Search teams and site security crews keep asking us for an observation quadcopter that works by day and night: a ten-inch machine with a thermal and a daylight camera on a tilting mount, flown by live video. I want us to build it, 10,000 a year. We're a drone components maker working in metal and plastic. We have no way to lay up or cut carbon, and final assembly is people at benches with hand tools.

It should hover 27 minutes on a charge with nothing hung on it, do about 140 km/h flat out, and lift up to 3 kg under the middle, with at least 60 mm of clear height there when it stands on its feet. Ready to fly, without that load, keep it under 2.6 kg. With the propellers on and turned any way, it has to fit a transport tray of 660 by 570 mm. The cameras must look straight down and at least 5 degrees above level. If the radio link drops it flies home by itself, and it holds its place when the pilot lets go of the sticks.

It flies in dry weather up to 40 C and lands on rough ground. Fully loaded, it has to take a 1.5 m/s landing without bending. Arms will break, so a user should be able to change one in the field with hand tools, without taking the electronics out. Keep the usual hole patterns so that spares interchange: boards on a 30.5 mm square, motors on four M3 screws on a 19 mm circle.

**Design reasoning**

**What has to stay in the air**

I start from a mass budget of 2.1 kg. A metal frame takes the sum of the pieces to about 2.37 kg, so I size for 23 N empty and 53 N with the 3 kg load. The hard landing carries ½ × 5.37 kg × (1.5 m/s)² = 6 J, or 1.5 J a leg.

I estimate 400 W in hover. For 27 minutes on 85% of the charge that needs 400 × 0.45 / 0.85 = 212 Wh. Twelve 21700 lithium-ion cells, six in series and two in parallel, give 21.6 V × 10 Ah = 216 Wh in 930 g. A lithium-polymer pack gives current more easily, but at about 170 Wh/kg it weighs near 1.27 kg and puts the aircraft at 2.7 kg, over the limit.

**Four discs round a tall battery**

The pack is 56 wide, 67 high and 150 long. Under the body it would fill the room for the load: the bottom plate is 70.5 mm above the floor. So it goes on top, held by two straps.

There it starts 33 mm above the arms, at the height of the blades, so the discs need a lane between them. Rotors on a 262 mm square would sweep to within 4 mm of the centreline and hit the pack. A 340 mm square clears it but is 594 mm long, too long for the tray. I take 340 across and 262 fore and aft: 594 by 516 over the discs, with a lane of 86 mm. The price is a gap of only 8 mm between the front and rear discs. Spreading them to 300 would still fit, but makes each arm 12 mm longer and about a fifth less stiff.

**Arms that bend little and come out alone**

Carbon is out. Glass-filled nylon is about a twelfth as stiff as aluminium, and the motors would rise some 16 mm at full thrust. An aluminium arm 7 mm thick, averaging 15 mm wide over 173 mm of free length, gives 3EI/L³ = 18 N/mm, so a peak thrust of 24 N lifts the motor 1.4 mm.

Landing settles the alloy. I estimate 420 MPa in the arm at the clamp, with four legs sharing the blow; 7075-T6 yields near 500 and 6061-T6 near 275. At 5 mm thick the stress would rise by √(7/5), to yield.

Each root is a fork that slides over two dowels in the bottom plate, under a clamp plate. A brace ties the front and rear arm of each side together. The legs clamp on 161 mm out, in tough PA6, with a hollow cap that bridges the motor leads.

The load hangs in a strap from two arched aluminium bars under the bottom plate. At 420 MPa an arm carries about 520 N at its leg, so the four stop 5.37 kg at some 390 m/s², and the load pulls with 1.2 kN. The bars hang on the outer arm screws, which lead this straight into the arms. At 4 mm thick they see about 180 of 275 MPa. A 25 mm polyester strap with a cam buckle, good for 1 kN a side, runs over both bars and round the load. It is to come in the box, and off with the load, but isn't in the model yet.

**Lift and speed from one propeller**

A ten-by-six-inch propeller lifts about 55 N per N m of torque. Four motors at 0.25 N m rated give 55 N, and at 0.45 N m peak 98 N. The loaded hover's 53 N is too close to the continuous rating to count as inside it on an estimate. At 900 rpm/V a motor makes 0.0106 N m an ampere: 24 A rated, 42 A peak.

For speed, 152 mm of pitch at 250 turns a second is 38 m/s, or 137 km/h, and a cambered blade still pulls a little beyond that. A five-inch pitch would stop near 114 km/h. At 15,000 rpm each blade pulls on the hub with about 910 N, so its sections are stacked to let that pull offset the bending of the thrust. Moist PA6-GF30 keeps only some 60% of its dry strength and would run near its long-term limit. The propellers are therefore in PA66+PA6I-GF30, a partly aromatic nylon that keeps over 80% and is 3% denser. Four dogs under the hub carry the torque, and a flanged locknut clamps it.

The outer-rotor motor runs on two 685 bearings, 16 mm apart. The lower one takes the thrust against a shoulder in the base.

**Two cameras on one tilt axis**

The aircraft turns to pan, so the pod only tilts. The thermal camera sits above the daylight one in a 40 mm wide pod between two cheeks. A servo outside a cheek would take every side knock in its gears, so it rides inside. It hangs on the tilt hub by its own shaft, and rubber pads stop its far end from turning. Nylon bushes carry the pod. With 100 g at most 25 mm off the axis the servo needs 0.025 N m, against 0.1 rated. The travel is 90 degrees down and 10 up, and pegs in arc grooves stop it about 3 degrees beyond.

**Current, heat and leads**

The loaded hover draws about 55 A and full throttle 150 A for seconds, hence 10 AWG leads and an XT90 plug. In the loaded hover the speed controller loses roughly 16 W. Soft pads under its switches lead this into an aluminium spreader, the clamp plate and the arms.

Motor leads lie on the arms under a tie. The pod's three leads run in slack waves that straighten as it tilts. Flight electronics, pod and video transmitter have separate supplies, so a short in a camera leaves the aircraft flying.

**A compass that can find home**

Holding place and flying home need satellite positioning and a compass. Ahead of the battery the receiver would stand 35 mm from a wall that hides the sky to about 60 degrees. I put it on a boom behind the tail, 86 mm behind the battery plug, middle to middle. I estimate 2 microtesla of stray field there in hover, against the earth's 50. With the load it is about 6.5, and how far that turns the heading is still to be worked out. The boom ends inside the span of the rear discs.

**Ten thousand sets a year**

Plastic pieces are injection-moulded with about 1 degree of draft and cored to even walls, except the control antenna's mast, which is sawn from nylon rod. PA6-GF30 goes where stiffness counts: pod, cheeks, tail holder. The propellers have their own nylon. Small flat metal pieces are stamped. The load bars are sawn from an extruded profile, and milled round where the strap runs. The arms are routed, since 3.2 mm holes are too small to punch through 7 mm plate. The two long plates are routed too: one needs reamed dowel holes, the other a rounded lower edge for the straps. Motor bases, bell caps and shafts are turned, and the two circuit boards are etched and reflowed. Battery packs, wound stators, magnets, bearings, cameras, servo and radios are bought.

**Bench order and a broken arm**

Arms, clamp plate, load bars, braces and standoffs go on the bottom plate first, then motors, boards, radios, tail and cheeks. Legs and top plate follow. The closed pod is lifted in from below and held by a pin and a hub from outside. Propellers and battery come last.

To change an arm, the user takes out two arm screws, one brace screw, two leg screws and four motor screws, and cuts one tie. The motor stays on its leads, the load bar hangs on by its other screw, and the boards stay put.

**Check against the brief**

- Hover of 27 minutes: to be tested; 27.5 by the sum above, or 27.3 with the load bars' 12 g. With 3 kg aboard it is about 9.
- 140 km/h: to be tested.
- Lifting 3 kg: to be tested; 55 N rated against 53 N, so the motors' heat in a loaded hover at 40 C has to be worked out. The load is strapped to two bars that reach 7 mm below the bottom plate; the strap comes off with it, to spare the hover time.
- Height under the middle: met, 70.5 − 7 = 63.5 mm below the load bars.
- Mass under 2.6 kg: met, about 2.37 kg by sum.
- Tray of 660 by 570: met, 594 by 516.
- Day and night by live video: cameras and transmitter aboard, picture to be tested.
- Tilt: met, 90 down and 10 up.
- Flying home and holding place: hardware aboard, firmware to be tested; the compass's error with the load has to be worked out.
- Dry weather up to 40 C: to be tested, above all the speed controller under load.
- Landing at 1.5 m/s: missed on uneven ground, by my estimate. With four legs down, 420 of 500 MPa leaves little margin; at the brace screw's hole it is 520 × 99 / 114 = 450, and on two diagonal legs √2 times that, 640. The arm needs a stronger section or the leg more give, and then a test.
- Rough ground: to be tested; the control antenna's nylon mast ends 7 mm above the floor and has to bend aside.
- Arm change: met, nine screws and a tie.
- Hole patterns: met, boards on a 30.5 mm square, motors on four M3 on a 19 mm circle.
- 10,000 a year: processes chosen for it; cycle times to be tested.
- Hand tools at the benches: met only if press nuts, studs, dowels, bearings and shafts arrive pressed in.

The weak spots are my own trades: the 8 mm disc gap (how far bending arms close it must be calculated), a frame heavier than carbon, an unsealed pod, and nylon propellers whose long-term strength when moist is not yet proved at 15,000 rpm. A thrown blade can injure, so before release they have to pass a long overspeed spin, moist and at 40 C. Pulling the battery plug is the only hard disconnect. It puts a hand between the rear propellers, so a safety switch that holds all four motors off has to sit within reach, clear of the discs; how to keep a fault in it from stopping them in flight has to be worked out.

The switch is a need still missed: the model that follows doesn't have it. I won't release it until the switch is in, the arms survive an uneven landing and the propellers have passed their spin.

design.py (build123d, millimetres) builds the pieces and their assembly, and ends with product, the parts list, where each made piece names the folder of its shop programs. Its other words: bodies: what moves as one, the first standing still; joins: how the copies of a body hold; joints: a tree, each at 0 in the pose drawn; cables: drawn only; order: each copy with the way it comes from, and how far; show: about six seconds of the product at work; carries: the load of its use; yearly: how many are made in a year; spec: the ratings, loads, sizes and flows of such a product; drives: what moves each axis; tools: tool points with their payload; balances: it walks, flies, swims or balances. Part 1 of 3:

FILE: design.py
"""Ten-inch camera quadcopter with a tilting thermal and daylight pod."""

import math

from build123d import *


# ---- Layout. Heights count from the arms' top face; the nose points to -y.
DECK = 80  # the arms' top face above the floor
MOTOR_X, MOTOR_Y = 170, 131
REACH = math.hypot(MOTOR_X, MOTOR_Y)
ARM_ANGLE = math.degrees(math.atan2(MOTOR_Y, MOTOR_X))
CORNERS = [(-1, -1), (1, -1), (1, 1), (-1, 1)]  # the pilot's front right, front left, rear left, rear right
ROTORS = ["front right rotor", "front left rotor", "rear left rotor", "rear right rotor"]
PROP_ANGLES = [92, 88, -47, 46]
M3_CLEAR, M2_CLEAR = 3.2, 2.2
TAPPING_CLEAR, TAPPING_PILOT = 2.4, 1.8  # for 2.2 tapping screws
DRAFT, RIB_DRAFT = 1, 0.6  # of the mouldings' walls, and of their ribs and bores
SLOPE = math.tan(math.radians(DRAFT))

ARM_T, ARM_ROOT_W, ARM_NECK_W = 7, 18, 12
ARM_TAPER, ARM_FLARE = (45, 140), (180, 197)  # along the arm
ARM_ROOT_GAP, ARM_NOSE, FORK_LEAD = 0.2, 4, 0.5  # the mitred root, its blunt end and the lead-in of its fork
ARM_SCREWS, ARM_DOWELS = (13, 34), (7, 28)  # along the arm
DOWEL_D, DOWEL_L, DOWEL_PRESS, DOWEL_SLIP = 3, 8, 0.02, 0.04  # ISO 2338 m6, tight in the bottom plate and free in the arm's fork
BRACE_AT, BRACE_EYE, BRACE_SINK = 62, 4.5, 3.8  # its screw, along the arm, ends 1 mm under the motor leads' bed, in a countersunk mouth
BRACE_T, BRACE_W, BRACE_BOW = 2, 7, 2.5  # the strip bows out round the cable ties
LOAD_BAR_W, LOAD_BAR_T, LOAD_BAR_TAB, LOAD_GAP = 12, 4, 2, 3  # the load's strap runs through the gap under the bottom plate
LOAD_BAR_YS = (14, 17.3, 25)  # the inside and outside of its walls, and its ends
PAD_R, PAD_HOLE = 14.5, 9
LOBE_AT, LOBE_R, LOBE_ANGLE = 14, 5.5, 45
BOTTOM_T, BOTTOM_W, BOTTOM_Y = 2.5, 46, (-132, 148)
EAR_X, EAR_Y = 33.5, (14, 27)  # the plates widen over the arm roots
NOSE_W, NOSE_Y = 53, -102  # the bottom plate widens under the cheeks
CLAMP_T, CLAMP_Y, CLAMP_WAIST = 2.5, 29, 25
CLINCH_HOLE, STUD_D, STUD_L = 4.2, 3, 25  # press nuts for the arms, flush studs for the boards
TOP_T, TOP_W, TOP_Y = 2, 44, (-130, 146)
TOP_ROUND = 1.5  # its lower edge, round which the straps pull
TOP_NOTCH_W, TOP_NOTCH_Y = 22, -108  # room for the pod's leads
STANDOFF_D, STANDOFF_L, STANDOFF_THREAD = 6, 35, 8  # M3 at both ends
STANDOFF_X, STANDOFF_YS = 17, (-124, -50, 50, 138)
STANDOFFS = [(side * STANDOFF_X, y) for y in STANDOFF_YS for side in (-1, 1)]
FLOOR_Z = -ARM_T  # top face of the bottom plate
UNDER_Z = FLOOR_Z - BOTTOM_T
ROOF_Z = FLOOR_Z + STANDOFF_L  # underside of the top plate
TOP_Z = ROOF_Z + TOP_T
TRUSS_YS, TRUSS_W, TRUSS_L, TRUSS_WEB = (-104, -68), 32, 30, 4
TOP_WINDOW_YS, TOP_WINDOW = (-92, -72, -10, 12, 34), (16, 12)

# ---- Legs
LEG_AT, LEG_L, LEG_W, FOOT_W = 161, 24, 21, 11
LEG_KNEE, LEG_ANKLE = -11, -72
LEG_SIDE = [(-12, 0), (12, 0), (12, -8, 4), (3, -17, 13), (10, -70, 8), (15.5, -75.5, 3.5), (13, -DECK, 2.5), (-0.7, -DECK, 2.5), (-12, LEG_KNEE, 30)]
LEG_WINDOW = [(-7.1, -10.8, 2.5), (7.1, -10.8, 2.5), (2.4, -66, 2), (-2.4, -66, 2)]
LEG_EDGE, LEG_PLAY, LEG_PINCH = 1.5, 0.6, 0.8
LEG_SCREW_Y, LEG_BOSS_R, LEG_BOSS_H = 9.2, 3.4, 9.5
LEG_PILOT, LEG_PILOT_L = 2.4, 8.1  # for 2.9 tapping screws
SOLE_X, SOLE_TOP_X, SOLE_W, SOLE_DEEP = (1.4, 11.6), (1.6, 7.4), 5.6, 11.4  # a pocket cores out the foot from below
CAP_R, CAP_H, CAP_CROWN, CAP_EDGE, CAP_LEAN = 12.2, 10.8, 0.7, 2.2, 0.9  # a dome across the arm: its sides lean in, and its back is crowned
CAP_SEAT, CAP_RECESS, CAP_TUNNEL = 2, 6.1, (8.6, 4.2)
CAP_WALL = 2
CAP_CREASE = (7.2, 0.5)  # a line runs over the cap beside each edge: its place and radius
TOE_CREASE, TOE_STEP = [(7, -69.5), (14.5, -79)], 0.5  # a step in each flank sets off the toe
TIE_AT, TIE_W, TIE_T, TIE_HEAD, TIE_LIE = 52, 2.5, 1, (4.6, 3), 2  # the leads lie so high under it

# ---- Motors, size 3115; heights from the foot
MOTOR_PCD, FOOT_H, FOOT_LOBE_R, FOOT_CORE_R = 19, 5, 3, 8
TUBE_D, TUBE_SHOULDER_D, TUBE_BORE = 14, 15.6, 9.4
BEARING_D, BEARING_BORE, BEARING_W, BEARING_SPLIT = 11, 5, 5, (6.9, 7.3)  # 685
STATOR_D, STATOR_H, STATOR_Z, TEETH = 31, 15, 7, 12
STATOR_TOP = STATOR_Z + STATOR_H
BEARING_SEAT = BEARING_D - 0.015  # N7
BEARING_ZS = (1, STATOR_TOP - BEARING_W)
YOKE_R, TOOTH_W, SHOE_T, SLOT_MOUTH = 8.8, 2.4, 1.1, 1.6
COIL_R, COIL_W, COIL_OVER = (9.3, 13.9), 4.8, 1.2
LEAD_Z, LEAD_START, LEAD_SLEEVE = 2.4, 14, (26, 8.6, 3.4)  # where the leads leave the winding; their heat-shrink sleeve's end, width and height
BELL_D, RING_WALL, RING_Z = 37, 1.4, (5, 25)
MAGNETS, MAGNET_T, MAGNET_ARC = 14, 1.2, 22  # north and south face the stator in turn
POLES = ("North", "South")
BOND = 0.04  # glue line, on the diameter
CAP_Z, CAP_RIM_Z, CAP_HUB_Z, CAP_HUB_D = 23.8, 25.8, 27.5, 13
SPIGOT_Z, SPIGOT_BORE = STATOR_TOP, 32.4  # the magnets butt against the cap's spigot
COMB_H, COMB_PLAY = 1.5, 0.4  # teeth under the spigot space the magnets; their play in degrees
DOGS, DOG_R, DOG_L, DOG_W, DOG_H, DOG_PLAY = 4, 5.1, 3.2, 2.3, 0.7, 0.2  # they key the propeller to the cap
CAP_CONE_D, SPOKES, SPOKE_W, VENT_R, VENT_CORNER = 20, 5, 3, (8, 16), 1.7
SHAFT_D, SHAFT_BORE, SHAFT_COLLAR_D, SHAFT_TIP, SHAFT_THREAD_Z = 5, 2.5, 6.8, 44.5, 35
SHAFT_PRESS, SHAFT_RELIEF, SHAFT_TAP = 0.02, (3.9, 2), 7
SHAFT_SLIP = 0.02  # the journal slides into the bearings by hand, so that no force goes through their balls
SHAFT_PILOT, SHAFT_LEAD, CAP_LEAD = 4.98, 0.5, 0.3  # the pilot squares the cap before the press begins; lead-ins
END_FLOAT = 0.1  # the washer seats on the shaft and leaves the bearings free
SHAFT_FOOT = BEARING_ZS[0] - END_FLOAT

# ---- Propellers, 10 x 6 inch
PROP_D, PROP_PITCH, HUB_D, HUB_H, HUB_BORE = 254, 152, 20, 10, 5.1
HUB_EDGE, HUB_DRAFT = 1.2, 1.5
HUB_CORE_R, HUB_CORE_W, HUB_CORE_H, HUB_CORE_ARC = 6.9, 2.2, 7.5, 50  # curved pockets from below, between four ribs that carry the dogs
BLADE_LAND, BLADE_RISE, CAMBERED_FROM = 0.8, 1, 35  # edge thickness; coning from hub to tip; the underside is flat from this radius
# The sections are stacked so that the blade's pull, 910 N at 15,000 rpm, offsets the bending of its thrust
# radius, chord, thickness, blade angle near the root (further out the pitch gives it), lift of the chord line
BLADE = [(13, 14.5, 5.4, 22, 0.9), (18, 16.5, 4.8, 31, 0.9), (25, 21.5, 4.2, 37, 0.9), (35, 26.5, 3.5, None, 1.1), (48, 28, 2.9, None, 1.1), (63, 27, 2.5, None, 0.8),
         (78, 24.5, 2.2, None, 0.4), (92, 21, 1.9, None, -0.1), (105, 17, 1.6, None, -0.5), (115, 13, 1.4, None, -0.8), (122, 9, 1.2, None, -1), (PROP_D / 2, 4, 1, None, -1.1)]
# The root's fillet: such rows bent round the hub, each with its own edge thickness
ROOT = [((6, 14.5, 7.6, 2, 0.4), 6), ((9.2, 16.4, 8.1, 3, 0.4), 6), ((10.2, 15.8, 7, 10, 0.6), 3.4), ((11.3, 14.8, 6.1, 16, 0.8), 1.8)]

# ---- Pod; its sizes count from the tilt axis
PIVOT_Y, PIVOT_Z = -164, 20
POD_W, POD_TOP, POD_BOTTOM = 40, 32.5, -26.5
POD_WALL, POD_RIM, POD_RISE = 2, (2.2, 1.8), 0.3  # the face's wall; the sides' at brow and seam; the chin's draft
POD_TOP_R, POD_BOTTOM_R, POD_FALL = 10, 16, 2.5
POD_FACE, POD_BROW, POD_BACK = -32, -26, 6
POD_BEVEL = (3.5, 4.5, 0.6)  # at the sides, top and bottom
COVER_D, COVER_BEVEL, COVER_LIP = 5, 2, 1.5
COVER_PLAY, COVER_RIB_X, COVER_RIB_ZS, COVER_RIB_R = 0.3, 6, (-8.5, 15), 0.6  # ribs on the lip take up its play and centre the cover
COVER_GAP = 0.4  # at the seam, so that the pillars bear on the camera plate
THERMAL_Z, THERMAL_RING, THERMAL_GLASS, THERMAL_CORE = 14.5, 25, 13, 21
DAY_Z, DAY_RING, DAY_GLASS, DAY_CORE, DAY_PUPILS = -15.5, 16, 11, 14, (2.2, 5)
THERMAL_HOLES = [(x, THERMAL_Z + z) for x in (-8, 8) for z in (-8, 8)]
DAY_HOLES = [(x, DAY_Z) for x in (-5, 5)]
CARRIER_Y, CARRIER_T, CARRIER_PLAY, CORE_L = -10, 1.5, 0.4, 11
POD_SCREWS = [(side * x, z) for side in (-1, 1) for x, z in ((14.4, 21.5), (14, -11))]
POD_BOSS_R, POD_PILLAR_R, POD_COLLAR_R, POD_SCREW_Y, POD_SCREW_BORE = 2.9, 2.5, 3.5, 7.5, 4.4
INSERT_D, INSERT_L, LENS_PLAY = 3, 4, 0.5  # M2 inserts
POD_TIE, POD_TIE_SPAN = (-6, -48), 10  # holds the pod's leads to the bottom plate
POD_SLACK = [(-66, 14), (-85, -2), (-104, 16), (-124, 12)]  # waves in the pod's leads, which straighten as it tilts
POD_EXIT, POD_EXIT_HOLE, POD_EXIT_BORE = (-8, -16), 7, 3.2  # the hole passes a three-way JST-SH plug, 4 x 2.8, and a slit grommet follows
SERVO_X, SERVO_T, SERVO_Z = (-7, 10), 8, (-19, 4.5)
SERVO_TAB_X, SERVO_TAB_T, SERVO_HOLES = 5, 1.5, (-21.3, 6.8)
SERVO_FLOAT, JAW_W, JAW_T = 0.5, 5.2, 2.5  # the room round the servo; the jaws that take its torque
JAW_PAD, JAW_PAD_Z, JAW_SQUEEZE = (5, 1.5), -15.5, 0.25  # a rubber pad in each jaw
JAW_Y = SERVO_T / 2 + JAW_PAD[1] - JAW_SQUEEZE
SPLINE_D, SPLINE_ROOT, SPLINE_TEETH, SPLINE_PLAY = 3.9, 3.3, 15, 0.02  # 15-tooth servo spline, a push fit
SPLINE_START, SPLINE_END, SPLINE_MOUTH = 10.3, 14, 4.7  # the hub's countersunk mouth finds the spline
JOURNAL_D, JOURNAL_PLAY, JOURNAL_LEAD = 7, 0.2, 0.8
HUB_SOCKET, HUB_PILOT, HUB_SEAT, HUB_RECESS = 4, (3.3, 5.5), 21, 4.5
FLANGE_D, FLANGE_T, FLANGE_PCD, FLANGE_SINK = 21, 2, 14, 4.5  # of hub and pin, flush in the cheeks
SEAT_PLAY = 0.4
STOP_R, STOP_D = 10, 4
TILT = (-90, 10)
CHEEK_X, CHEEK_T, CHEEK_R, CHEEK_FACET, CHEEK_RECESS = 21, 5.5, 15, 7, 2
POD_END_PLAY = 0.15  # between each bush's flange and its cheek, which takes side knocks
BUSH_D, BUSH_L, BUSH_BOND, BUSH_LEAD = 9, 4, 0.2, 0.4
BUSH_FLANGE = (12, CHEEK_X - POD_W / 2 - POD_END_PLAY)
CHEEK_BEVEL, CHEEK_WAIST = 1.2, PIVOT_Z - CHEEK_R
CHEEK_TAIL, CHEEK_WALL = -104, 2.2
FOOT_X, FOOT_Y, FOOT_Z, FOOT_EDGE = (24.2, 28), -136, -12.5, 1  # a cheek's foot flares out from its waist to its sole, just behind the chin's swing
INSTEP_END, INSTEP_Z = 0.5, (3, -4)  # it runs in under the pod, before the bottom plate's nose, and falls toward the middle
CHEEK_SCREW, TAIL_SCREW, FOOT_PILOT_L, FOOT_BOSS_R = (22.5, -109), (10, 132), 8, 2.5
LUG_D, LUG_T, LUG_PLAY, LUG_TOP = 10, 2.6, 0.3, ROOF_Z - 0.4  # lugs and sleeves round the standoffs
BUZZER_Y, BUZZER_Z, BUZZER_D, BUZZER_H, BUZZER_SUNK = -111, 22, 9, 5.5, 2

# ---- Battery
BATTERY_W, BATTERY_H, BATTERY_R, BATTERY_END_R = 56, 67, 13, 8
BATTERY_Y = (-62, 88)
WRAP_T = 0.4  # the shrink wrap ends round each end face
PAD_W, PAD_T, PAD_YS = 27, 3, (-52, 82)
BATTERY_Z = TOP_Z + PAD_T
STRAP_W, STRAP_T, STRAP_YS, STRAP_X = 20, 2.5, (-31, 68), 19
STRAP_FOLD, STRAP_NOTCH = 4, 26  # the hook-and-loop layer; length of the top plate's notches
BUCKLE_X, BUCKLE_Z, BUCKLE_H, BUCKLE_WIRE = 31.2, 58, 12, 2
PLUG_Y, PLUG_Z, PLUG_PITCH, PLUG_GRIP = 126, 47, 11, 0.03  # XT90
PLUG_W, PLUG_T, PLUG_H, PLUG_NOSE = 21, 10.2, 21, 9.5
PLUG_SCREWS, PLUG_EAR, PLUG_PLAY = 32, 4, 1.4  # its panel mount
LEAD_D, LEAD_BEND = 5.5, 17  # 10 AWG
BALANCE_AT, BALANCE_LEAN = (-12, 100, 107), 15  # seven-pin JST-XH

STACK, BOARD_T, BOARD_HOLE = 30.5, 1.6, 4
STACK_HOLES = [(x * STACK / 2, y * STACK / 2) for x, y in CORNERS]
NUT_H, GROMMET_D, GROMMET_FLANGE = 2.4, 6, 2.9
GROMMET_H = 2 * GROMMET_FLANGE + BOARD_T
SPREADER_T, SPREADER_X, SPREADER_HOLE = 2.5, (10.7, 20.7), 6.8  # it reaches under both rows of switches; holes pass the press nuts
SPREADER_Z = CLAMP_T + SPREADER_T  # its top face
ESC_Z = SPREADER_Z + GROMMET_FLANGE
FC_Z = ESC_Z + GROMMET_H
ESC_W, ESC_L, ESC_TAB = 52, 54, (28, 38)  # a tab at each end
PHASE_X, PHASE_YS, PHASE_HOLE = 23.6, (3, 8.9, 22.6), 1.5
FET_X, FET = 17.1, (6.2, 5.2, 1)  # a switch beside each phase pad, 5 x 6 SON with its leads
THERMAL_PAD_OVER = 3.2  # a pad's end, from the middle of its last switch
POWER_PAD, POWER_HOLE = (9, 33), 4.5
CAPACITOR_PITCH, CAPACITOR_PAD_Y, CAPACITOR_HOLE = 5, 35, 1
CAPACITOR_D, CAPACITOR_L, CAPACITOR_Y = 12.5, 25, 39
FC_W, FC_L = 46, 60
STACK_SOCKET_X, VIDEO_SOCKET_X, RADIO_SOCKET_X, BUZZER_SOCKET_Y = 6.5, 5.5, -6, -5  # JST-SH; the transmitter's 10 V socket alone is a five-way JST-GH
POD_SOCKET_XS = (-18, -11, -4)  # servo, daylight camera, thermal camera
GNSS_SOCKET_X = -16  # six-way JST-GH
SOCKET_H, GH_SOCKET_H = 1.5, 2.1  # middle of a JST-SH and of a JST-GH socket above its board
TAPE_T = 1

# ---- Radios and antennas
VTX_Y, VTX_W, VTX_FOOT, VTX_H = 88, 37, 3, 12
RECEIVER_AT, RECEIVER = (-6, 122), (20, 13, 4)
AERIAL_Y, AERIAL_Z, AERIAL_LEAN, AERIAL_L = 156, 22, 25, 129
AERIAL_STALK, AERIAL_CAP, AERIAL_SEAM = 4, (17, 14), 5
SMA_D, SMA_PITCH, SHELF_T = 6.35, 0.706, 2.5  # SMA, 1/4-36
PYLON_W, PYLON_WALL, PYLON_FRONT = 8.4, 2, 5.2  # its room keeps the socket's hexagon from turning
PYLON_ARCH, TAIL_SLEEVE_L, MAST_BOSS_R = (6, 10), 10, 3.5  # an arch passes both coaxial leads
MAST_Y, MAST_D, MAST_Z, MAST_BOND = 163, 3, (-73, 15), 0.1
DIPOLE_Y, DIPOLE_Z, DIPOLE_SPAN, DIPOLE_HUB, DIPOLE_DROOP = 157, -58.5, 140, (5, 16), 3
CLIP_WALL, CLIP_L, CLIP_RIM, CLIP_BOSS, CLIP_TIE_X = 1.3, 15.4, 1.5, (6, 9), 5.1

# ---- GNSS receiver with compass, on a boom behind the tail: under open sky, and far from the battery and its leads
GNSS_Y, GNSS_Z = 212, 18  # the middle of its tray's floor
GNSS_W, GNSS_H, GNSS_PATCH = 20, 8, (15, 4)  # its square body, and the antenna on top
GNSS_MOUTH = (9, 4, 3.4)  # its six-way JST-GH socket
GNSS_LEAD, GNSS_TIE_Z = (2.7, 1.8), 14  # six cores in two layers, tied to a rear standoff
GNSS_LEAD_X = STANDOFF_D / 2 + GNSS_LEAD[0] / 2 - STANDOFF_X
TRAY_W, TRAY_R, TRAY_RIM = GNSS_W + 0.6, 1.5, 5  # the rim squares the compass to the frame, and lets the plug in from the front alone
BOOM_W, BOOM_H, BOOM_KNEE = 13, 13, 172  # the channel's width at the tray, its height at the root, and where it starts to rise
BOOM_FILLET, BOOM_DRAIN = PYLON_WALL / 2, 2.5  # along its floor; a hole at its lowest place lets the rain out


# ---- Helpers
def polar(r, angle):
    return r * math.cos(math.radians(angle)), r * math.sin(math.radians(angle))


def outline(points, plane=Plane.XY):
    """A face through corners (u, v) or (u, v, radius)."""
    runs = []
    for k, p in enumerate(points):
        here = Vector(p[0], p[1])
        back, on = ((Vector(q[0], q[1]) - here).normalized() for q in (points[k - 1], points[(k + 1) % len(points)]))
        if len(p) == 2:
            runs.append([here])
            continue
        half = math.radians(back.get_angle(on)) / 2
        run = p[2] / math.tan(half)
        runs.append([here + back * run, here + (back + on).normalized() * (p[2] / math.sin(half) - p[2]), here + on * run])
    edges = []
    for run, following in zip(runs, runs[1:] + runs[:1]):
        if len(run) == 3:
            edges.append(Edge.make_three_point_arc(*run))
        if (following[0] - run[-1]).length > 1e-6:
            edges.append(Edge.make_line(run[-1], following[0]))
    return plane * Face(Wire(edges))


def both_sides(half):
    """The corners of an outline that is symmetric about its v axis."""
    return half + [(-p[0], *p[1:]) for p in reversed(half)]


def lathe(points):
    """A half section (radius, height) to revolve about Z."""
    return outline(points, Plane.XZ)


def drafted(plane, face, depth, angle=DRAFT):
    """A body that rises from a face, drawn in a plane's axes, and narrows as it leaves the mould; a negative depth runs against the normal."""
    body = Solid.extrude_taper(face if face.normal_at().Z > 0 else -face, (0, 0, abs(depth)), angle)
    return plane * (body if body.center().Z * depth > 0 else body.mirror(Plane.XY))


def core_pin(plane, d, length):
    """A hole that has its size at the plane, and widens along the normal, where its pin draws out."""
    return Solid.make_cone(d / 2, d / 2 + length * math.tan(math.radians(RIB_DRAFT)), length, plane)


def parted(plane, face, depth, angle=DRAFT):
    """The same, both ways from a mould's parting plane."""
    return drafted(plane, face, depth, angle).fuse(drafted(plane, face, -depth, angle))


def oblong(u0, u1, v0, v1, *radius):
    return outline([(u0, v0, *radius), (u1, v0, *radius), (u1, v1, *radius), (u0, v1, *radius)])


def disc(u, v, r):
    return Face(Wire.make_circle(r, Plane((u, v, 0))))


def across(y):
    """The plane square to Y at y, with x and z as its axes; it faces the nose."""
    return Plane.XZ.offset(-y)


LOW = (Align.CENTER, Align.CENTER, Align.MIN)
HIGH = (Align.CENTER, Align.CENTER, Align.MAX)
X, Y, Z = Vector(1, 0, 0), Vector(0, 1, 0), Vector(0, 0, 1)
ARM_HOLES, DOWEL_HOLES, BRACE_HOLES = ([(x * polar(s, ARM_ANGLE)[0], y * polar(s, ARM_ANGLE)[1]) for x, y in CORNERS for s in along] for along in (ARM_SCREWS, ARM_DOWELS, [BRACE_AT]))
POD_TIE_HOLES = [(POD_TIE[0] + side * POD_TIE_SPAN / 2, POD_TIE[1]) for side in (-1, 1)]
FLANGE_HOLES = [polar(FLANGE_PCD / 2, angle) for angle in (45, 225)]
MOTOR_HOLES = [polar(MOTOR_PCD / 2, 45 + 90 * k) for k in range(4)]
VTX_HOLES = [(x, VTX_Y + y) for x, y in STACK_HOLES]
LEG_SCREWS = [(0, side * LEG_SCREW_Y) for side in (-1, 1)]
FOOT_HOLES = [(side * x, y) for x, y in (CHEEK_SCREW, TAIL_SCREW) for side in (1, -1)]
PLUG_HOLES = [(side * PLUG_SCREWS / 2, PLUG_Y) for side in (-1, 1)]


# ---- Frame
def arm_fork():
    """The open slot by which an arm slides onto its two dowels."""
    w, end = (DOWEL_D + DOWEL_SLIP) / 2, ARM_DOWELS[1]
    with BuildSketch(mode=Mode.PRIVATE) as fork:
        with BuildLine():
            flank = [(end, w), (ARM_NOSE + 3 * FORK_LEAD, w), (ARM_NOSE, w + FORK_LEAD), (0, w + FORK_LEAD)]
            Polyline(*flank, *[(s, -t) for s, t in reversed(flank)])
            ThreePointArc((end, -w), (end + w, 0), (end, w))
        make_face()
    return fork.sketch.face()


def make_arm(forked=True):
    """One arm serves all four corners. With its two screws and its brace screw out, it slides from between the plates."""
    root, neck = ARM_ROOT_W / 2, ARM_NECK_W / 2
    slope = math.tan(math.radians(ARM_ANGLE))
    with BuildPart() as arm:
        with BuildSketch() as plan:
            mitre = [(ARM_NOSE, (ARM_NOSE - ARM_ROOT_GAP) * slope), (ARM_ROOT_GAP + root / slope, root)]
            side = [*mitre, (ARM_TAPER[0], root), (ARM_TAPER[1], neck), (ARM_FLARE[0], neck, 40), (ARM_FLARE[1] + 11, PAD_R - 1.5)]
            add(outline([*[(p[0], -p[1], *p[2:]) for p in side], *reversed(side)]))
            with Locations(Pos(REACH, 0) * Rot(0, 0, 180)):
                Circle(PAD_R)
                with Locations(polar(-LOBE_AT, LOBE_ANGLE), polar(-LOBE_AT, -LOBE_ANGLE)):
                    Circle(LOBE_R)
            fillet([v for v in plan.vertices() if v.X > REACH], 4)
        extrude(amount=-ARM_T)
        with Locations(*[(s, 0) for s in ARM_SCREWS], *[(REACH + x, y) for x, y in MOTOR_HOLES]):
            Hole(M3_CLEAR / 2)
        with Locations((REACH, 0)):
            Hole(PAD_HOLE / 2)
        with Locations((BRACE_AT, 0)):
            CounterSinkHole(1.5, BRACE_SINK / 2, counter_sink_angle=90)  # M3
        if forked:
            extrude(arm_fork(), ARM_T, dir=-Z, mode=Mode.SUBTRACT)
    return arm.part


def make_arm_brace():
    """Ties the front arm of one side to its rear arm."""
    y, inner, outer = BRACE_HOLES[2][1], BRACE_BOW - BRACE_W / 2, BRACE_BOW + BRACE_W / 2
    knee, neck = y - 3 * BRACE_EYE, y - BRACE_EYE
    half = [(outer, knee, 20), (BRACE_EYE, neck, 20), (BRACE_EYE, y + BRACE_EYE, BRACE_EYE - 0.5), (-BRACE_EYE, y + BRACE_EYE, BRACE_EYE - 0.5), (-BRACE_EYE, neck, 6), (inner, knee + 2, 10)]
    with BuildPart() as brace:
        extrude(outline([*half, *[(u, -v, r) for u, v, r in reversed(half)]]), BRACE_T, dir=Z)
        with Locations((0, y), (0, -y)):
            Hole(M3_CLEAR / 2)
    return brace.part


def make_load_bar():
    """Hangs on the outer arm screws of one side; the load's strap runs over its rounded middle."""
    (room, wall, end), low, y = LOAD_BAR_YS, -LOAD_GAP - LOAD_BAR_T, ARM_HOLES[5][1]
    foot = [(room, 0), (end, 0), (end, -LOAD_BAR_TAB), (wall, -LOAD_BAR_TAB), (wall, low), (room, low)]
    with BuildPart() as bar:
        with BuildSketch(Plane.XZ):
            with Locations((0, low + LOAD_BAR_T / 2)):
                RectangleRounded(LOAD_BAR_W, LOAD_BAR_T, 1.5)
        extrude(amount=room + 1, both=True)
        for side in (-1, 1):
            extrude(outline([(side * u, v) for u, v in foot], Plane.YZ), LOAD_BAR_W / 2, both=True)
        with Locations((0, y), (0, -y)):
            Hole(M3_CLEAR / 2)
    return bar.part


def truss():
    """Four triangular windows round a cross of webs."""
    w, l = TRUSS_W / 2, TRUSS_L / 2
    dx, dy = (TRUSS_WEB / 2 * math.hypot(w, l) / v for v in (l, w))
    sides = [outline([(s * dx, 0, 2), (s * w, -l + dy, 2), (s * w, l - dy, 2)]) for s in (-1, 1)]
    return sides + [outline([(0, s * dy, 2), (-w + dx, s * l, 2), (w - dx, s * l, 2)]) for s in (-1, 1)]


def make_bottom_plate():
    w, (nose, tail) = BOTTOM_W / 2, BOTTOM_Y
    ear = [(EAR_X, EAR_Y[0], 6), (EAR_X, EAR_Y[1], 6), (w, EAR_Y[1] + 16, 10)]
    with BuildPart() as plate:
        with BuildSketch():
            add(outline(both_sides([(NOSE_W / 2, nose, 3), (NOSE_W / 2, NOSE_Y, 6), (w, NOSE_Y + 8, 6), *[(x, -y, r) for x, y, r in reversed(ear)], (CLAMP_WAIST, 0, 6), *ear, (w, tail, 8)])))
            with Locations(*[(0, y) for y in TRUSS_YS]):
                add(truss(), mode=Mode.SUBTRACT)
            with Locations((0, VTX_Y)):
                RectangleRounded(20, 20, 4, mode=Mode.SUBTRACT)  # air for the transmitter
        extrude(amount=BOTTOM_T)
        with Locations(*ARM_HOLES, *STANDOFFS, *VTX_HOLES, *POD_TIE_HOLES):
            Hole(M3_CLEAR / 2)
        with Locations(*DOWEL_HOLES):
            Hole((DOWEL_D - DOWEL_PRESS) / 2)
        with Locations(*FOOT_HOLES):
            Hole(TAPPING_CLEAR / 2)
    return plate.part


def make_clamp_plate():
    """Holds the arm roots down, and carries their press nuts and the boards' studs."""
    ear = [(CLAMP_WAIST, EAR_Y[0] - 8, 6), (EAR_X, EAR_Y[0], 6), (EAR_X, CLAMP_Y, 7)]
    with BuildPart() as plate:
        with BuildSketch():
            add(outline(both_sides([*[(x, -y, r) for x, y, r in reversed(ear)], *ear])))
        extrude(amount=CLAMP_T)
        with Locations(*ARM_HOLES):
            Hole(CLINCH_HOLE / 2)
        with Locations(*STACK_HOLES):
            Hole(STUD_D / 2)
    return plate.part


def make_top_plate():
    w = TOP_W / 2
    with BuildPart() as plate:
        with BuildSketch():
            notches = [p for y in STRAP_YS for p in ((w, y - STRAP_NOTCH / 2 - 3, 3), (STRAP_X, y - STRAP_NOTCH / 2, 3), (STRAP_X, y + STRAP_NOTCH / 2, 3), (w, y + STRAP_NOTCH / 2 + 3, 3))]
            add(outline(both_sides([(TOP_NOTCH_W / 2, TOP_NOTCH_Y, 5), (TOP_NOTCH_W / 2, TOP_Y[0], 4), (w, TOP_Y[0], 5), *notches, (w, TOP_Y[1], 7)])))
            with Locations(*[(0, y) for y in TOP_WINDOW_YS]):
                RectangleRounded(*TOP_WINDOW, 3, mode=Mode.SUBTRACT)
            with Locations((0, PLUG_Y)):
                RectangleRounded(PLUG_W + PLUG_PLAY, PLUG_T + PLUG_PLAY, 2, mode=Mode.SUBTRACT)
        extrude(amount=TOP_T)
        fillet(plate.faces().sort_by(Axis.Z)[0].outer_wire().edges(), TOP_ROUND)
        with Locations(*STANDOFFS, *PLUG_HOLES):
            Hole(M3_CLEAR / 2)
    return plate.part


def make_standoff():
    with BuildPart() as post:
        Cylinder(STANDOFF_D / 2, STANDOFF_L, align=LOW)
        chamfer(post.edges().filter_by(GeomType.CIRCLE), 0.3)
        with Locations(Plane.XY.offset(STANDOFF_L), Plane.YX):
            Cylinder(1.5, STANDOFF_THREAD, align=HIGH, mode=Mode.SUBTRACT)  # M3
            Cylinder(1.25, STANDOFF_THREAD + 2, align=HIGH, mode=Mode.SUBTRACT)
    return post.part


def make_leg():
    """X runs out along the arm, from the middle of the clamp. Its mould parts between the flanks; the ears stop short of the cap, which so bears on the arm alone."""
    (x0, z0), (x1, z1) = TOE_CREASE
    with BuildPart() as leg:
        add(drafted(Plane.XZ, outline(LEG_SIDE), LEG_W))
        extrude(outline(both_sides([(LEG_W / 2, 1), (LEG_W / 2, LEG_KNEE, 40), (FOOT_W / 2, LEG_ANKLE, 40), (FOOT_W / 2, -DECK - 1)]), Plane.YZ), LEG_L, both=True, mode=Mode.INTERSECT)
        flanks = [f for f in leg.faces() if f.normal_at().Y < -0.9]
        fillet([e for e in leg.edges() if e.center().Z < -0.5 and sum(any(e.is_same(k) for k in f.edges()) for f in flanks) == 1], LEG_EDGE)
        with Locations(Pos(0, -LEG_SCREW_Y) * Rot(0, 0, 90)):
            add(Solid.revolve(lathe([(0, 0), (LEG_BOSS_R, 0), (LEG_BOSS_R, -LEG_BOSS_H, LEG_EDGE), (0, -LEG_BOSS_H)]), 360, Axis.Z))
        add(drafted(across(-FOOT_W / 2 - 1), outline([(x0, z0), (x1, z1), (LEG_L, z1), (LEG_L, z0)]), -1 - TOE_STEP, 30), mode=Mode.SUBTRACT)
        mirror(about=Plane.XZ)
        add([leg_window(), leg_saddle(), sole_pocket()], mode=Mode.SUBTRACT)
        with Locations(*[(x, y, -LEG_PINCH) for x, y in LEG_SCREWS]):
            CounterSinkHole(LEG_PILOT / 2, LEG_PILOT / 2 + 0.4, LEG_PILOT_L - LEG_PINCH, 90)
    return leg.part


def leg_window():
    return drafted(Plane.YZ.offset(-LEG_L / 2 - 1), outline(LEG_WINDOW), LEG_L + 2, RIB_DRAFT)


def leg_saddle():
    w = (ARM_NECK_W + LEG_PLAY) / 2
    section = outline(both_sides([(w, -ARM_T, 0.5), (w + ARM_T * SLOPE, -LEG_PINCH), (LEG_W, -LEG_PINCH), (LEG_W, 1)]), Plane.YZ.offset(-LEG_L))
    return Solid.extrude(section, X * 2 * LEG_L)


def sole_pocket():
    sections = ((SOLE_X, SOLE_W / 2, -DECK), (SOLE_TOP_X, SOLE_W / 2 - SOLE_DEEP * SLOPE, SOLE_DEEP - DECK))
    return Solid.make_loft([Pos(0, 0, z) * oblong(*xs, -w, w, 2).wire() for xs, w, z in sections], ruled=True)


def make_leg_cap():
    """A hollow dome over the motor leads, turned about a line just under the seam; its screw bosses and its ends bear on the arm."""
    (place, r), middle = CAP_CREASE, Plane((0, 0, CAP_H - CAP_R))
    half = [(CAP_R - CAP_CROWN, (LEG_W - CAP_LEAN) / 2, CAP_EDGE), (0, (LEG_W + CAP_LEAN) / 2)]
    with BuildPart() as cap:
        revolve(outline([(CAP_R + CAP_CROWN / 3, 0, 5 * CAP_R), *half, *[(u, -v, *rest) for u, v, *rest in reversed(half)]], middle), Axis(middle.origin, -Y), 180)
        with Locations(*[Plane(middle.origin + Y * side * place, X, Y) for side in (-1, 1)]):
            Torus(CAP_R - CAP_CROWN / 3, r, mode=Mode.SUBTRACT)
        split(bisect_by=Plane.XY)
        add([drafted(Plane.XY, disc(x, y, LEG_BOSS_R), CAP_SEAT) for x, y in LEG_SCREWS])
        add([cap_room(), cap_tunnel()], mode=Mode.SUBTRACT)
        add([drafted(Plane.XY.offset(CAP_H + 1), disc(x, y, CAP_RECESS / 2 + 0.1), CAP_SEAT - CAP_H - 1) for x, y in LEG_SCREWS], mode=Mode.SUBTRACT)
        with Locations(*LEG_SCREWS):
            Hole(M3_CLEAR / 2)
    return cap.part


def cap_room():
    """Under the dome, between the walls round the screws' recesses."""
    middle = Plane((0, 0, CAP_H - CAP_R))
    with BuildPart(mode=Mode.PRIVATE) as room:
        add(drafted(middle, oblong(-CAP_R, CAP_R, CAP_WALL - LEG_W / 2, LEG_W / 2 - CAP_WALL), CAP_R, 3 * DRAFT))
        with Locations(Plane(middle.origin, X, Y)):
            Cylinder(CAP_R - CAP_CROWN / 2 - CAP_WALL, LEG_W, mode=Mode.INTERSECT)
        add([drafted(Plane.XY.offset(CAP_H), disc(x, y, CAP_RECESS / 2 + 1.6), -CAP_R - 1) for x, y in LEG_SCREWS], mode=Mode.SUBTRACT)
    return room.part


def cap_tunnel():
    w, h = CAP_TUNNEL
    return Solid.extrude(outline(both_sides([(w / 2 + (h + 1) * SLOPE, -1), (w / 2, h, 1.5)]), Plane.YZ.offset(-LEG_L)), X * 2 * LEG_L)


def arm_half_width(s):
    return (ARM_ROOT_W + (ARM_NECK_W - ARM_ROOT_W) * (s - ARM_TAPER[0]) / (ARM_TAPER[1] - ARM_TAPER[0])) / 2


def make_tie(held, head):
    """A cable tie round an outline in y and z, with its head at a place (y, z)."""
    with BuildPart() as tie:
        with BuildSketch(Plane.YZ):
            offset(held, TIE_T)
            with Locations(head):
                Rectangle(*TIE_HEAD)
            add(held, mode=Mode.SUBTRACT)
        extrude(amount=TIE_W / 2, both=True)
    return tie.part


def make_cable_tie():
    w, top = arm_half_width(TIE_AT - TIE_W / 2), TIE_LIE + 1.5
    return make_tie(outline(both_sides([(w, -ARM_T), (w, 0), (3.8, top)])), (0, top + TIE_HEAD[1] / 2))


def make_lead_tie():
    """Takes the pull of the pod's leads off their plugs."""
    w, top = (POD_TIE_SPAN - TIE_T) / 2, FLOOR_Z + 0.8
    return make_tie(outline(both_sides([(w, UNDER_Z), (w, top)])), (0, top + TIE_HEAD[1] / 2))


# ---- Motor
def make_motor_base():
    tube, seat, bore = (TUBE_D - BOND) / 2, BEARING_SEAT / 2, TUBE_BORE / 2
    with BuildPart() as base:
        with BuildSketch() as foot:
            Circle(FOOT_CORE_R)
            with Locations(*MOTOR_HOLES):
                Circle(FOOT_LOBE_R)
            fillet([v for v in foot.vertices() if abs(math.hypot(v.X, v.Y) - FOOT_CORE_R) < 0.01 and abs(v.Y) > 0.01], 2.5)
        extrude(amount=FOOT_H)
        revolve(lathe([(0, FOOT_H), (TUBE_SHOULDER_D / 2, FOOT_H), (TUBE_SHOULDER_D / 2, STATOR_Z), (tube, STATOR_Z), (tube, STATOR_TOP - 0.4), (tube - 0.4, STATOR_TOP), (0, STATOR_TOP)]))
        low, high = BEARING_ZS[0] + BEARING_W, BEARING_ZS[1]
        revolve(lathe([(0, 0), (seat + 0.3, 0), (seat, 0.3), (seat, low), (bore, low), (bore, high), (seat, high), (seat, STATOR_TOP - 0.3), (seat + 0.3, STATOR_TOP), (0, STATOR_TOP)]), mode=Mode.SUBTRACT)
        with Locations(*MOTOR_HOLES):
            Cylinder(1.5, FOOT_H, align=LOW, mode=Mode.SUBTRACT)  # M3 on the 19 mm circle
    return base.part


def make_stator():
    with BuildPart() as stator:
        with BuildSketch(Plane.XY.offset(STATOR_Z)):
            Circle(STATOR_D / 2)
            Circle(STATOR_D / 2 - SHOE_T, mode=Mode.SUBTRACT)
            with PolarLocations(STATOR_D / 2, TEETH, 180 / TEETH):
                Rectangle(3 * SHOE_T, SLOT_MOUTH, mode=Mode.SUBTRACT)
            with PolarLocations((YOKE_R + STATOR_D / 2 - SHOE_T) / 2, TEETH):
                Rectangle(STATOR_D / 2 - YOKE_R, TOOTH_W)
            Circle(YOKE_R)
            Circle(TUBE_D / 2, mode=Mode.SUBTRACT)
        extrude(amount=STATOR_H)
    return stator.part


def make_winding():
    """Twelve coils, their connecting ring and the joint to the three leads."""
    low = STATOR_Z - COIL_OVER
    with BuildPart() as winding:
        for k in range(TEETH):
            with BuildSketch(Plane((*polar(COIL_R[0], 360 / TEETH * k), STATOR_Z + STATOR_H / 2), Z, (*polar(1, 360 / TEETH * k), 0))):
                RectangleRounded(STATOR_H + 2 * COIL_OVER, COIL_W, 1.8)
                Rectangle(STATOR_H, TOOTH_W, mode=Mode.SUBTRACT)
            extrude(amount=COIL_R[1] - COIL_R[0])
        revolve(lathe([(12.7, low - 0.4), (13.7, low - 0.4), (13.7, low + 0.5), (12.7, low + 0.5)]))
        add(lead_joint())
    return winding.part


def lead_joint():
    return Solid.make_box(3, 7.4, STATOR_Z - COIL_OVER - 1.4, Plane((-LEAD_START, -3.7, 1.2)))


def make_lead_sleeve():
    """Covers the joint of the three leads, and clocks the stator between two lobes of the base."""
    end, w, h = LEAD_SLEEVE
    with BuildPart() as sleeve:
        with BuildSketch(Plane((-end, 0, LEAD_Z), Y, X)):
            RectangleRounded(w, h, 1)
        extrude(amount=end - LEAD_START + 3.5)
        with BuildSketch(Plane((-FOOT_CORE_R - 0.4, 0, LEAD_Z), Y, X)):
            RectangleRounded(w - 0.8, h - 0.4, 1)
        extrude(amount=-3)
        with BuildSketch(Plane((-end, 0, LEAD_Z), Y, X)):
            SlotOverall(w - 1, h - 0.8)
        extrude(amount=end - LEAD_START, mode=Mode.SUBTRACT)
        add(lead_joint(), mode=Mode.SUBTRACT)
    return sleeve.part


def make_bearing_ring(outer):
    with BuildPart() as ring:
        Cylinder((BEARING_D if outer else BEARING_SPLIT[0]) / 2, BEARING_W, align=LOW)
        Hole((BEARING_SPLIT[1] if outer else BEARING_BORE) / 2)
    return ring.part


def make_bell_cap():
    rim, spigot, bore, low = BELL_D / 2, BELL_D / 2 - RING_WALL - BOND / 2, SHAFT_D / 2, SPIGOT_Z - COMB_H
    with BuildPart() as cap:
        revolve(lathe([(bore, CAP_Z + CAP_LEAD), (bore + CAP_LEAD, CAP_Z), (SPIGOT_BORE / 2, CAP_Z), (SPIGOT_BORE / 2, low), (spigot - 0.3, low), (spigot, low + 0.3), (spigot, RING_Z[1]),
                       (rim, RING_Z[1]), (rim, CAP_RIM_Z - 0.5), (rim - 0.5, CAP_RIM_Z), (CAP_CONE_D / 2, CAP_RIM_Z), (CAP_HUB_D / 2, CAP_HUB_Z), (bore, CAP_HUB_Z)]))
        extrude(bell_vents(), CAP_HUB_Z + 1, dir=Z, mode=Mode.SUBTRACT)
        with BuildSketch(Plane.XY.offset(SPIGOT_Z)):  # a seat for each magnet
            for k in range(MAGNETS):
                flanks = (360 / MAGNETS * k - COMB_PLAY / 2, 360 / MAGNETS * k + MAGNET_ARC + COMB_PLAY / 2)
                add(outline([polar(VENT_R[1], flanks[0]), polar(rim, flanks[0]), polar(rim, flanks[1]), polar(VENT_R[1], flanks[1])]))
        extrude(amount=-COMB_H, mode=Mode.SUBTRACT)
        with BuildSketch(Plane.XY.offset(CAP_HUB_Z)):  # slots for the propeller's dogs, which run out on the cone
            with PolarLocations(DOG_R + DOG_L / 2, DOGS):
                SlotOverall(2 * DOG_L + DOG_PLAY, DOG_W + DOG_PLAY)
        extrude(amount=-DOG_H - DOG_PLAY / 2, mode=Mode.SUBTRACT)
    return cap.part


def bell_vents():
    with BuildSketch() as vents:
        Circle(VENT_R[1])
        Circle(VENT_R[0], mode=Mode.SUBTRACT)
        with PolarLocations(sum(VENT_R) / 2, SPOKES):
            Rectangle(VENT_R[1], SPOKE_W, mode=Mode.SUBTRACT)
        fillet(vents.vertices(), VENT_CORNER)
    return vents.sketch


def make_rotor_ring():
    with BuildPart() as ring:
        with Locations((0, 0, RING_Z[0])):
            Cylinder(BELL_D / 2, RING_Z[1] - RING_Z[0], align=LOW)
        chamfer(ring.edges().sort_by(Axis.Z)[0], 0.3)
        Hole(BELL_D / 2 - RING_WALL)
    return ring.part


def make_magnet():
    back = BELL_D / 2 - RING_WALL - BOND / 2
    with BuildPart() as magnet:
        revolve(lathe([(back - MAGNET_T, STATOR_Z), (back, STATOR_Z), (back, STATOR_TOP), (back - MAGNET_T, STATOR_TOP)]), revolution_arc=MAGNET_ARC)
    return magnet.part


def make_shaft():
    r, seat, collar, relief = SHAFT_D / 2, (SHAFT_D + SHAFT_PRESS) / 2, SHAFT_COLLAR_D / 2, SHAFT_RELIEF[0] / 2
    journal, pilot, neck = r - SHAFT_SLIP / 2, SHAFT_PILOT / 2, SHAFT_THREAD_Z - SHAFT_RELIEF[1]
    with BuildPart() as shaft:
        revolve(lathe([(0, SHAFT_FOOT), (journal - 0.3, SHAFT_FOOT), (journal, SHAFT_FOOT + 0.3), (journal, STATOR_TOP), (collar, STATOR_TOP), (collar, CAP_Z), (seat, CAP_Z), (seat, CAP_HUB_Z),
                       (pilot, CAP_HUB_Z + SHAFT_LEAD), (pilot, neck - CAP_LEAD), (pilot - CAP_LEAD, neck), (relief, neck),
                       (relief, SHAFT_THREAD_Z), (r, SHAFT_THREAD_Z), (r, SHAFT_TIP - 0.5), (r - 0.5, SHAFT_TIP), (0, SHAFT_TIP)]))  # M5 for the propeller nut
        Hole(SHAFT_BORE / 2)
        with Locations((0, 0, SHAFT_FOOT)):
            Cylinder(1.5, SHAFT_TAP, align=LOW, mode=Mode.SUBTRACT)  # M3
    return shaft.part

def blade_station(row):
    """Radius, half the chord in plan, the chord line's slope and height, and the thickness."""
    r, chord, thick, angle, lift = row
    angle = math.radians(angle) if angle else math.atan(PROP_PITCH / (2 * math.pi * r))
    return r, chord * math.cos(angle) / 2, math.tan(angle), HUB_H / 2 + lift + BLADE_RISE * r / (PROP_D / 2), thick


def blade_section(row, hand, land=BLADE_LAND, bent=False):
    """An aerofoil with a land at both edges, flat or bent round the axis; hand 1 leads toward +y."""
    r, half, slope, z, thick = blade_station(row)
    under = max(0.0, 1 - r / CAMBERED_FROM) * 0.5  # the root fills out below
    shares = (0, 0.06, 0.16, 0.3, 0.5, 0.75, 1)
    swell = (0, 0.42, 0.82, 1, 0.88, 0.5, 0)
    chord = [(half * (1 - 2 * f), s * (thick - land)) for f, s in zip(shares, swell)]
    top, low = ([(r - bent * y * y / (2 * r), hand * y, z + slope * y + way * (land / 2 + camber * part)) for y, camber in chord] for way, part in ((1, 1 - under), (-1, under)))
    return Wire([Edge.make_spline(top, parameters=shares), Edge.make_line(top[-1], low[-1]), Edge.make_spline(low[::-1], parameters=[1 - f for f in shares[::-1]]), Edge.make_line(low[0], top[0])])


def hub_cores():
    """The four pockets under a propeller's hub."""
    with BuildPart(mode=Mode.PRIVATE) as cores:
        for k in range(DOGS):
            middle = 360 / DOGS * (k + 0.5)
            with BuildSketch():
                SlotArc(Edge.make_circle(HUB_CORE_R, start_angle=middle - HUB_CORE_ARC / 2, end_angle=middle + HUB_CORE_ARC / 2), HUB_CORE_W)
            extrude(amount=HUB_CORE_H, taper=1)
    return cores.part


def make_propeller(hand):
    """Hand 1 turns anticlockwise, seen from above."""
    root = [blade_section(row, hand, land, k > 0) for k, (row, land) in enumerate(ROOT)]
    blade = Solid.make_loft([*root, *[blade_section(row, hand, bent=k == 0) for k, row in enumerate(BLADE)]])
    draft = HUB_H / 2 * math.tan(math.radians(HUB_DRAFT))
    with BuildPart() as prop:
        revolve(lathe([(0, 0), (HUB_D / 2 - draft, 0), (HUB_D / 2, HUB_H / 2), (HUB_D / 2 - draft, HUB_H, HUB_EDGE), (0, HUB_H)]))
        with PolarLocations(0, 2):
            add(blade)
        Hole(HUB_BORE / 2)
        add(hub_cores(), mode=Mode.SUBTRACT)
        with BuildSketch():  # dogs
            with PolarLocations(DOG_R, DOGS):
                SlotOverall(DOG_L, DOG_W)
        extrude(amount=-DOG_H)
    return prop.part


def make_propeller_ccw():
    return make_propeller(1)


def make_propeller_cw():
    return make_propeller(-1)


# ---- Pod
def pod_corners(side, top, bottom):
    """The pod's outline, drawn in at the sides, the top and the bottom."""
    w = POD_W / 2 - side
    return [(w, POD_BOTTOM + bottom, POD_BOTTOM_R - side * 0.6), (w, POD_TOP - top, POD_TOP_R - side * 0.3)]


def pod_section(y, side=0.0, top=0.0, bottom=0.0):
    return outline(both_sides(pod_corners(side, top, bottom)), across(y))


def carrier_corners():
    """The shell's room, less the play of what slides down it."""
    return [(x - CARRIER_PLAY, z - math.copysign(CARRIER_PLAY, z), r - CARRIER_PLAY) for x, z, r in pod_corners(POD_WALL, POD_WALL + POD_FALL, POD_WALL + POD_RISE)]


def pod_inset(y, inset):
    """The outline of the pod's seam, drawn in all round."""
    return pod_section(y, inset, POD_FALL + inset, POD_RISE + inset)


def pod_hull():
    return Solid.make_loft([s.wire() for s in (pod_section(POD_FACE, *POD_BEVEL), pod_section(POD_BROW), pod_inset(POD_BACK, 0))], ruled=True)


def pod_room():
    floor = pod_section(POD_FACE + POD_WALL, POD_BEVEL[0] + 1, POD_FALL + POD_RIM[0] + 0.2, POD_RISE + POD_RIM[0] + 0.1)
    return Solid.make_loft([s.wire() for s in (floor, pod_inset(POD_BROW + 0.5, POD_RIM[0]), pod_inset(POD_BACK, POD_RIM[1]))], ruled=True)


def make_pod_shell():
    """Its mould parts at the brow; two slides form the flanks."""
    w, long = POD_W / 2, CARRIER_Y - POD_FACE
    with BuildPart() as room:
        add(pod_room())
        for x, z in POD_SCREWS:  # bosses for the inserts, run into the wall and cored out
            way = math.copysign(1, x)
            foot = outline([(x - way * POD_BOSS_R, z - POD_BOSS_R, POD_BOSS_R - 0.1), (way * w, z - POD_BOSS_R), (way * w, z + POD_BOSS_R), (x - way * POD_BOSS_R, z + POD_BOSS_R, POD_BOSS_R - 0.1)])
            add(drafted(across(POD_FACE), foot, -long, RIB_DRAFT), mode=Mode.SUBTRACT)
    with BuildPart() as shell:
        add(pod_hull())
        add(room.part, mode=Mode.SUBTRACT)
        add(pod_cores(), mode=Mode.SUBTRACT)
        with Locations(Plane.YZ):
            Cylinder((BUSH_D + BUSH_BOND) / 2, 2 * POD_W, mode=Mode.SUBTRACT)
        for side in (-1, 1):  # end stop pegs
            with Locations(Plane((side * (w - 0.5), 0, -STOP_R), z_dir=X * side)):
                Cylinder(STOP_D / 2, 3, align=LOW)
        for z, ring in ((THERMAL_Z, THERMAL_RING), (DAY_Z, DAY_RING)):
            with Locations(Plane((0, POD_FACE, z), z_dir=-Y)):
                CounterSinkHole((ring + LENS_PLAY) / 2, ring / 2 + 0.75, POD_WALL + 0.1, 90)
    return shell.part


def pod_cores():
    """The seat of each insert, and a thinner pin below it that keeps the boss's wall even."""
    seat, depth = INSERT_D / 2, CARRIER_Y - POD_FACE - POD_WALL
    pin = Solid.revolve(lathe([(0, 0), (seat, 0), (seat, INSERT_L + 0.5), (seat - 0.1, INSERT_L + 0.5), (seat - 0.1 - depth * SLOPE, depth), (0, depth)]), 360, Axis.Z)
    return [Plane((x, CARRIER_Y, z), z_dir=-Y) * pin for x, z in POD_SCREWS]


def cover_pocket():
    return Solid.make_loft([pod_inset(y, POD_RIM[1] + COVER_LIP + more).wire() for y, more in ((POD_BACK - COVER_LIP, 0), (POD_BACK + COVER_D - POD_WALL, 0.2))], ruled=True)


def jaw_gap(top):
    """The room between the servo's jaws, from their root up to a height."""
    foot = SERVO_Z[0] - SERVO_FLOAT
    return outline(both_sides([(JAW_Y + (foot - JAW_PAD_Z) * SLOPE, foot, 1), (JAW_Y + (top - JAW_PAD_Z) * SLOPE, top)]), Plane.YZ)


def cover_bores():
    """For the four screws and their heads."""
    tip = CARRIER_Y + CARRIER_T
    return [core_pin(Plane((x, y, z), z_dir=Y), d, length) for x, z in POD_SCREWS for y, d, length in ((tip, M2_CLEAR, POD_SCREW_Y - tip), (POD_SCREW_Y, POD_SCREW_BORE, COVER_D))]


def make_pod_cover():
    """Closes the pod and clamps the camera plate by its pillars. The servo rides on the tilt hub by its own shaft:
    the cover only holds its far end against turning, between two rubber pads, so that the bushes alone locate the pod."""
    seam, back, lip, inset = POD_BACK + COVER_GAP, POD_BACK + COVER_D, COVER_LIP + COVER_GAP, POD_RIM[1] + COVER_RIB_R
    floor, tip = back - POD_WALL, JAW_PAD_Z + JAW_PAD[0] / 2 + 0.3
    ribs = [(side * x, z) for side in (-1, 1) for x, z in (*[(POD_W / 2 - inset, z) for z in COVER_RIB_ZS], (COVER_RIB_X, POD_TOP - POD_FALL - inset))]
    with BuildPart() as pocket:
        add(cover_pocket())
        add([drafted(across(floor), disc(x, z, POD_COLLAR_R), floor - POD_BACK) for x, z in POD_SCREWS], mode=Mode.SUBTRACT)
    with BuildPart() as jaws:
        add(drafted(across(floor), oblong(-JAW_W / 2, JAW_W / 2, SERVO_Z[0] - SERVO_FLOAT - JAW_T - 0.5, tip), floor + JAW_Y + JAW_T, RIB_DRAFT))
        extrude(jaw_gap(0), JAW_W, both=True, mode=Mode.SUBTRACT)
    with BuildPart() as cover:
        loft([pod_inset(seam, 0), pod_inset(back - COVER_BEVEL, 0.1), pod_inset(back, COVER_BEVEL)], ruled=True)
        extrude(pod_inset(seam, POD_RIM[1] + COVER_PLAY), lip, dir=-Y)
        with Locations(*[Plane((x, seam, z), z_dir=-Y) for x, z in (*ribs, (0, POD_BOTTOM + POD_RISE + inset))]):
            Cylinder(COVER_RIB_R, lip / 2, align=LOW)
            with Locations((0, 0, lip / 2)):
                Cone(COVER_RIB_R, COVER_RIB_R - COVER_PLAY - 0.1, lip / 2, align=LOW)
        add(pocket.part, mode=Mode.SUBTRACT)
        with BuildSketch(across(seam)):  # the lip passes the bushes, and the slide that forms the jaws
            Rectangle(POD_W, BUSH_D + 4)
            Rectangle(JAW_W + 3, POD_TOP, align=(Align.CENTER, Align.MIN))
        extrude(amount=lip, mode=Mode.SUBTRACT)
        add([drafted(across(floor), disc(x, z, POD_PILLAR_R), floor - CARRIER_Y - CARRIER_T, RIB_DRAFT) for x, z in POD_SCREWS])
        add(jaws.part)
        stop = SERVO_X[0] - SERVO_FLOAT  # backs the servo while the hub is pushed onto it
        add(drafted(across(floor), oblong(stop - POD_WALL, stop, -SERVO_T / 2, SERVO_T / 2), floor - 1, RIB_DRAFT))
        add(cover_bores(), mode=Mode.SUBTRACT)
        with Locations(Plane((POD_EXIT[0], back, POD_EXIT[1]), z_dir=Y)):
            Hole(POD_EXIT_HOLE / 2, POD_WALL + 0.1)
    return cover.part


def make_camera_plate():
    """Carries both cameras and spreads their heat; its waist passes the bushes."""
    low, high = carrier_corners()
    with BuildPart() as plate:
        with BuildSketch():
            add(outline(both_sides([low, (low[0], -7.5, 1), (14.5, -6.5, 1), (14.5, 6.5, 1), (high[0], 9, 1), high])))
            with Locations((0, THERMAL_Z)):
                RectangleRounded(10, 8, 1.5, mode=Mode.SUBTRACT)
            with Locations((0, DAY_Z + 3)):
                RectangleRounded(4.4, 7, 1.5, mode=Mode.SUBTRACT)
        extrude(amount=CARRIER_T)
        with Locations(*POD_SCREWS, *THERMAL_HOLES, *DAY_HOLES):
            Hole(M2_CLEAR / 2)
    return plate.part


CAMERA_L = CARRIER_Y - POD_FACE


def make_camera(core, ring, glass, holes, z):
    """Stands on its back; the lens looks along +z."""
    with BuildPart() as camera:
        with BuildSketch():
            RectangleRounded(core, core, 1.5)
        extrude(amount=CORE_L)
        front = CAMERA_L - 0.4
        revolve(lathe([(0, CORE_L), (core / 2 - 1.5, CORE_L), (core / 2 - 1.5, CORE_L + 3), (ring / 2, CORE_L + 4.5), (ring / 2, front - 0.4), (ring / 2 - 0.4, front), (glass / 2 + 1.8, front),
                       (glass / 2 + 1.3, front - 0.8), (glass / 2, front - 1.2), (glass / 2, front - 3), (0, front - 3)]))
        with Locations(*[(x, h - z) for x, h in holes]):
            Cylinder(1, 4, align=LOW, mode=Mode.SUBTRACT)  # M2
    return camera.part


def make_lens(glass, pupils=()):
    with BuildPart() as lens:
        with BuildSketch(Plane.XZ):
            with BuildLine():
                Polyline((0, 2.8), (0, 0), (glass / 2, 0), (glass / 2, 1.6))
                TangentArc((0, 2.8), (glass / 2, 1.6), tangent=(1, 0))
            make_face()
        revolve()
        for d in pupils:  # the rims of the inner elements, seen through the dome
            with BuildSketch(Plane.XY.offset(2.3)):
                Circle(d / 2 + 0.2)
                Circle(d / 2 - 0.2, mode=Mode.SUBTRACT)
            extrude(amount=1, mode=Mode.SUBTRACT)
    return lens.part


def make_servo_case():
    with BuildPart() as servo:
        with BuildSketch(Plane.YZ.offset(SERVO_X[0])):
            with Locations((0, sum(SERVO_Z) / 2)):
                RectangleRounded(SERVO_T, SERVO_Z[1] - SERVO_Z[0], 1)
        extrude(amount=SERVO_X[1] - SERVO_X[0])
        with BuildSketch(Plane.YZ.offset(SERVO_TAB_X)):
            with Locations((0, sum(SERVO_HOLES) / 2)):
                RectangleRounded(SERVO_T - 1, SERVO_HOLES[1] - SERVO_HOLES[0] + 4, 1.5)
            with Locations(*[(0, z) for z in SERVO_HOLES]):
                Circle(1.15, mode=Mode.SUBTRACT)
        extrude(amount=SERVO_TAB_T)
        with Locations(Plane.YZ.offset(SERVO_X[1])):
            Cylinder(2.55, 5, align=HIGH, mode=Mode.SUBTRACT)
    return servo.part


def make_servo_pad():
    with BuildPart() as pad:
        Cone(JAW_PAD[0] / 2 - 0.4, JAW_PAD[0] / 2, JAW_PAD[1], align=HIGH)
    return pad.part


def spline(play):
    return [polar(((SPLINE_ROOT if k % 2 else SPLINE_D) + play) / 2, 180 / SPLINE_TEETH * k) for k in range(2 * SPLINE_TEETH)]


def make_servo_output():
    with BuildPart() as output:
        with Locations((0, 0, SPLINE_START)):
            Cylinder(2.5, SPLINE_START - SERVO_X[1] + 4.95, align=HIGH)
        extrude(outline(spline(0), Plane.XY.offset(SPLINE_START)), SPLINE_END - SPLINE_START, dir=Z)
        with Locations((0, 0, SPLINE_END)):
            Hole(1, 6.5)  # M2
    return output.part


HUB_END = CHEEK_X + CHEEK_T
FLANGE_START = HUB_END - FLANGE_T
PIN_START = POD_W / 2 - BUSH_L - 1


def stub_axle(start):
    """A journal with a flange for two countersunk M2 screws."""
    r, flange = (JOURNAL_D - JOURNAL_PLAY) / 2, FLANGE_D / 2
    with BuildPart() as axle:
        revolve(lathe([(0, start), (r - JOURNAL_LEAD, start), (r, start + JOURNAL_LEAD), (r, FLANGE_START), (flange - 0.3, FLANGE_START), (flange, FLANGE_START + 0.3), (flange, HUB_END), (0, HUB_END)]))
        with Locations(*[(x, y, HUB_END) for x, y in FLANGE_HOLES]):
            CounterSinkHole(M2_CLEAR / 2, FLANGE_SINK / 2, FLANGE_T + 1, 90)
    return axle.part
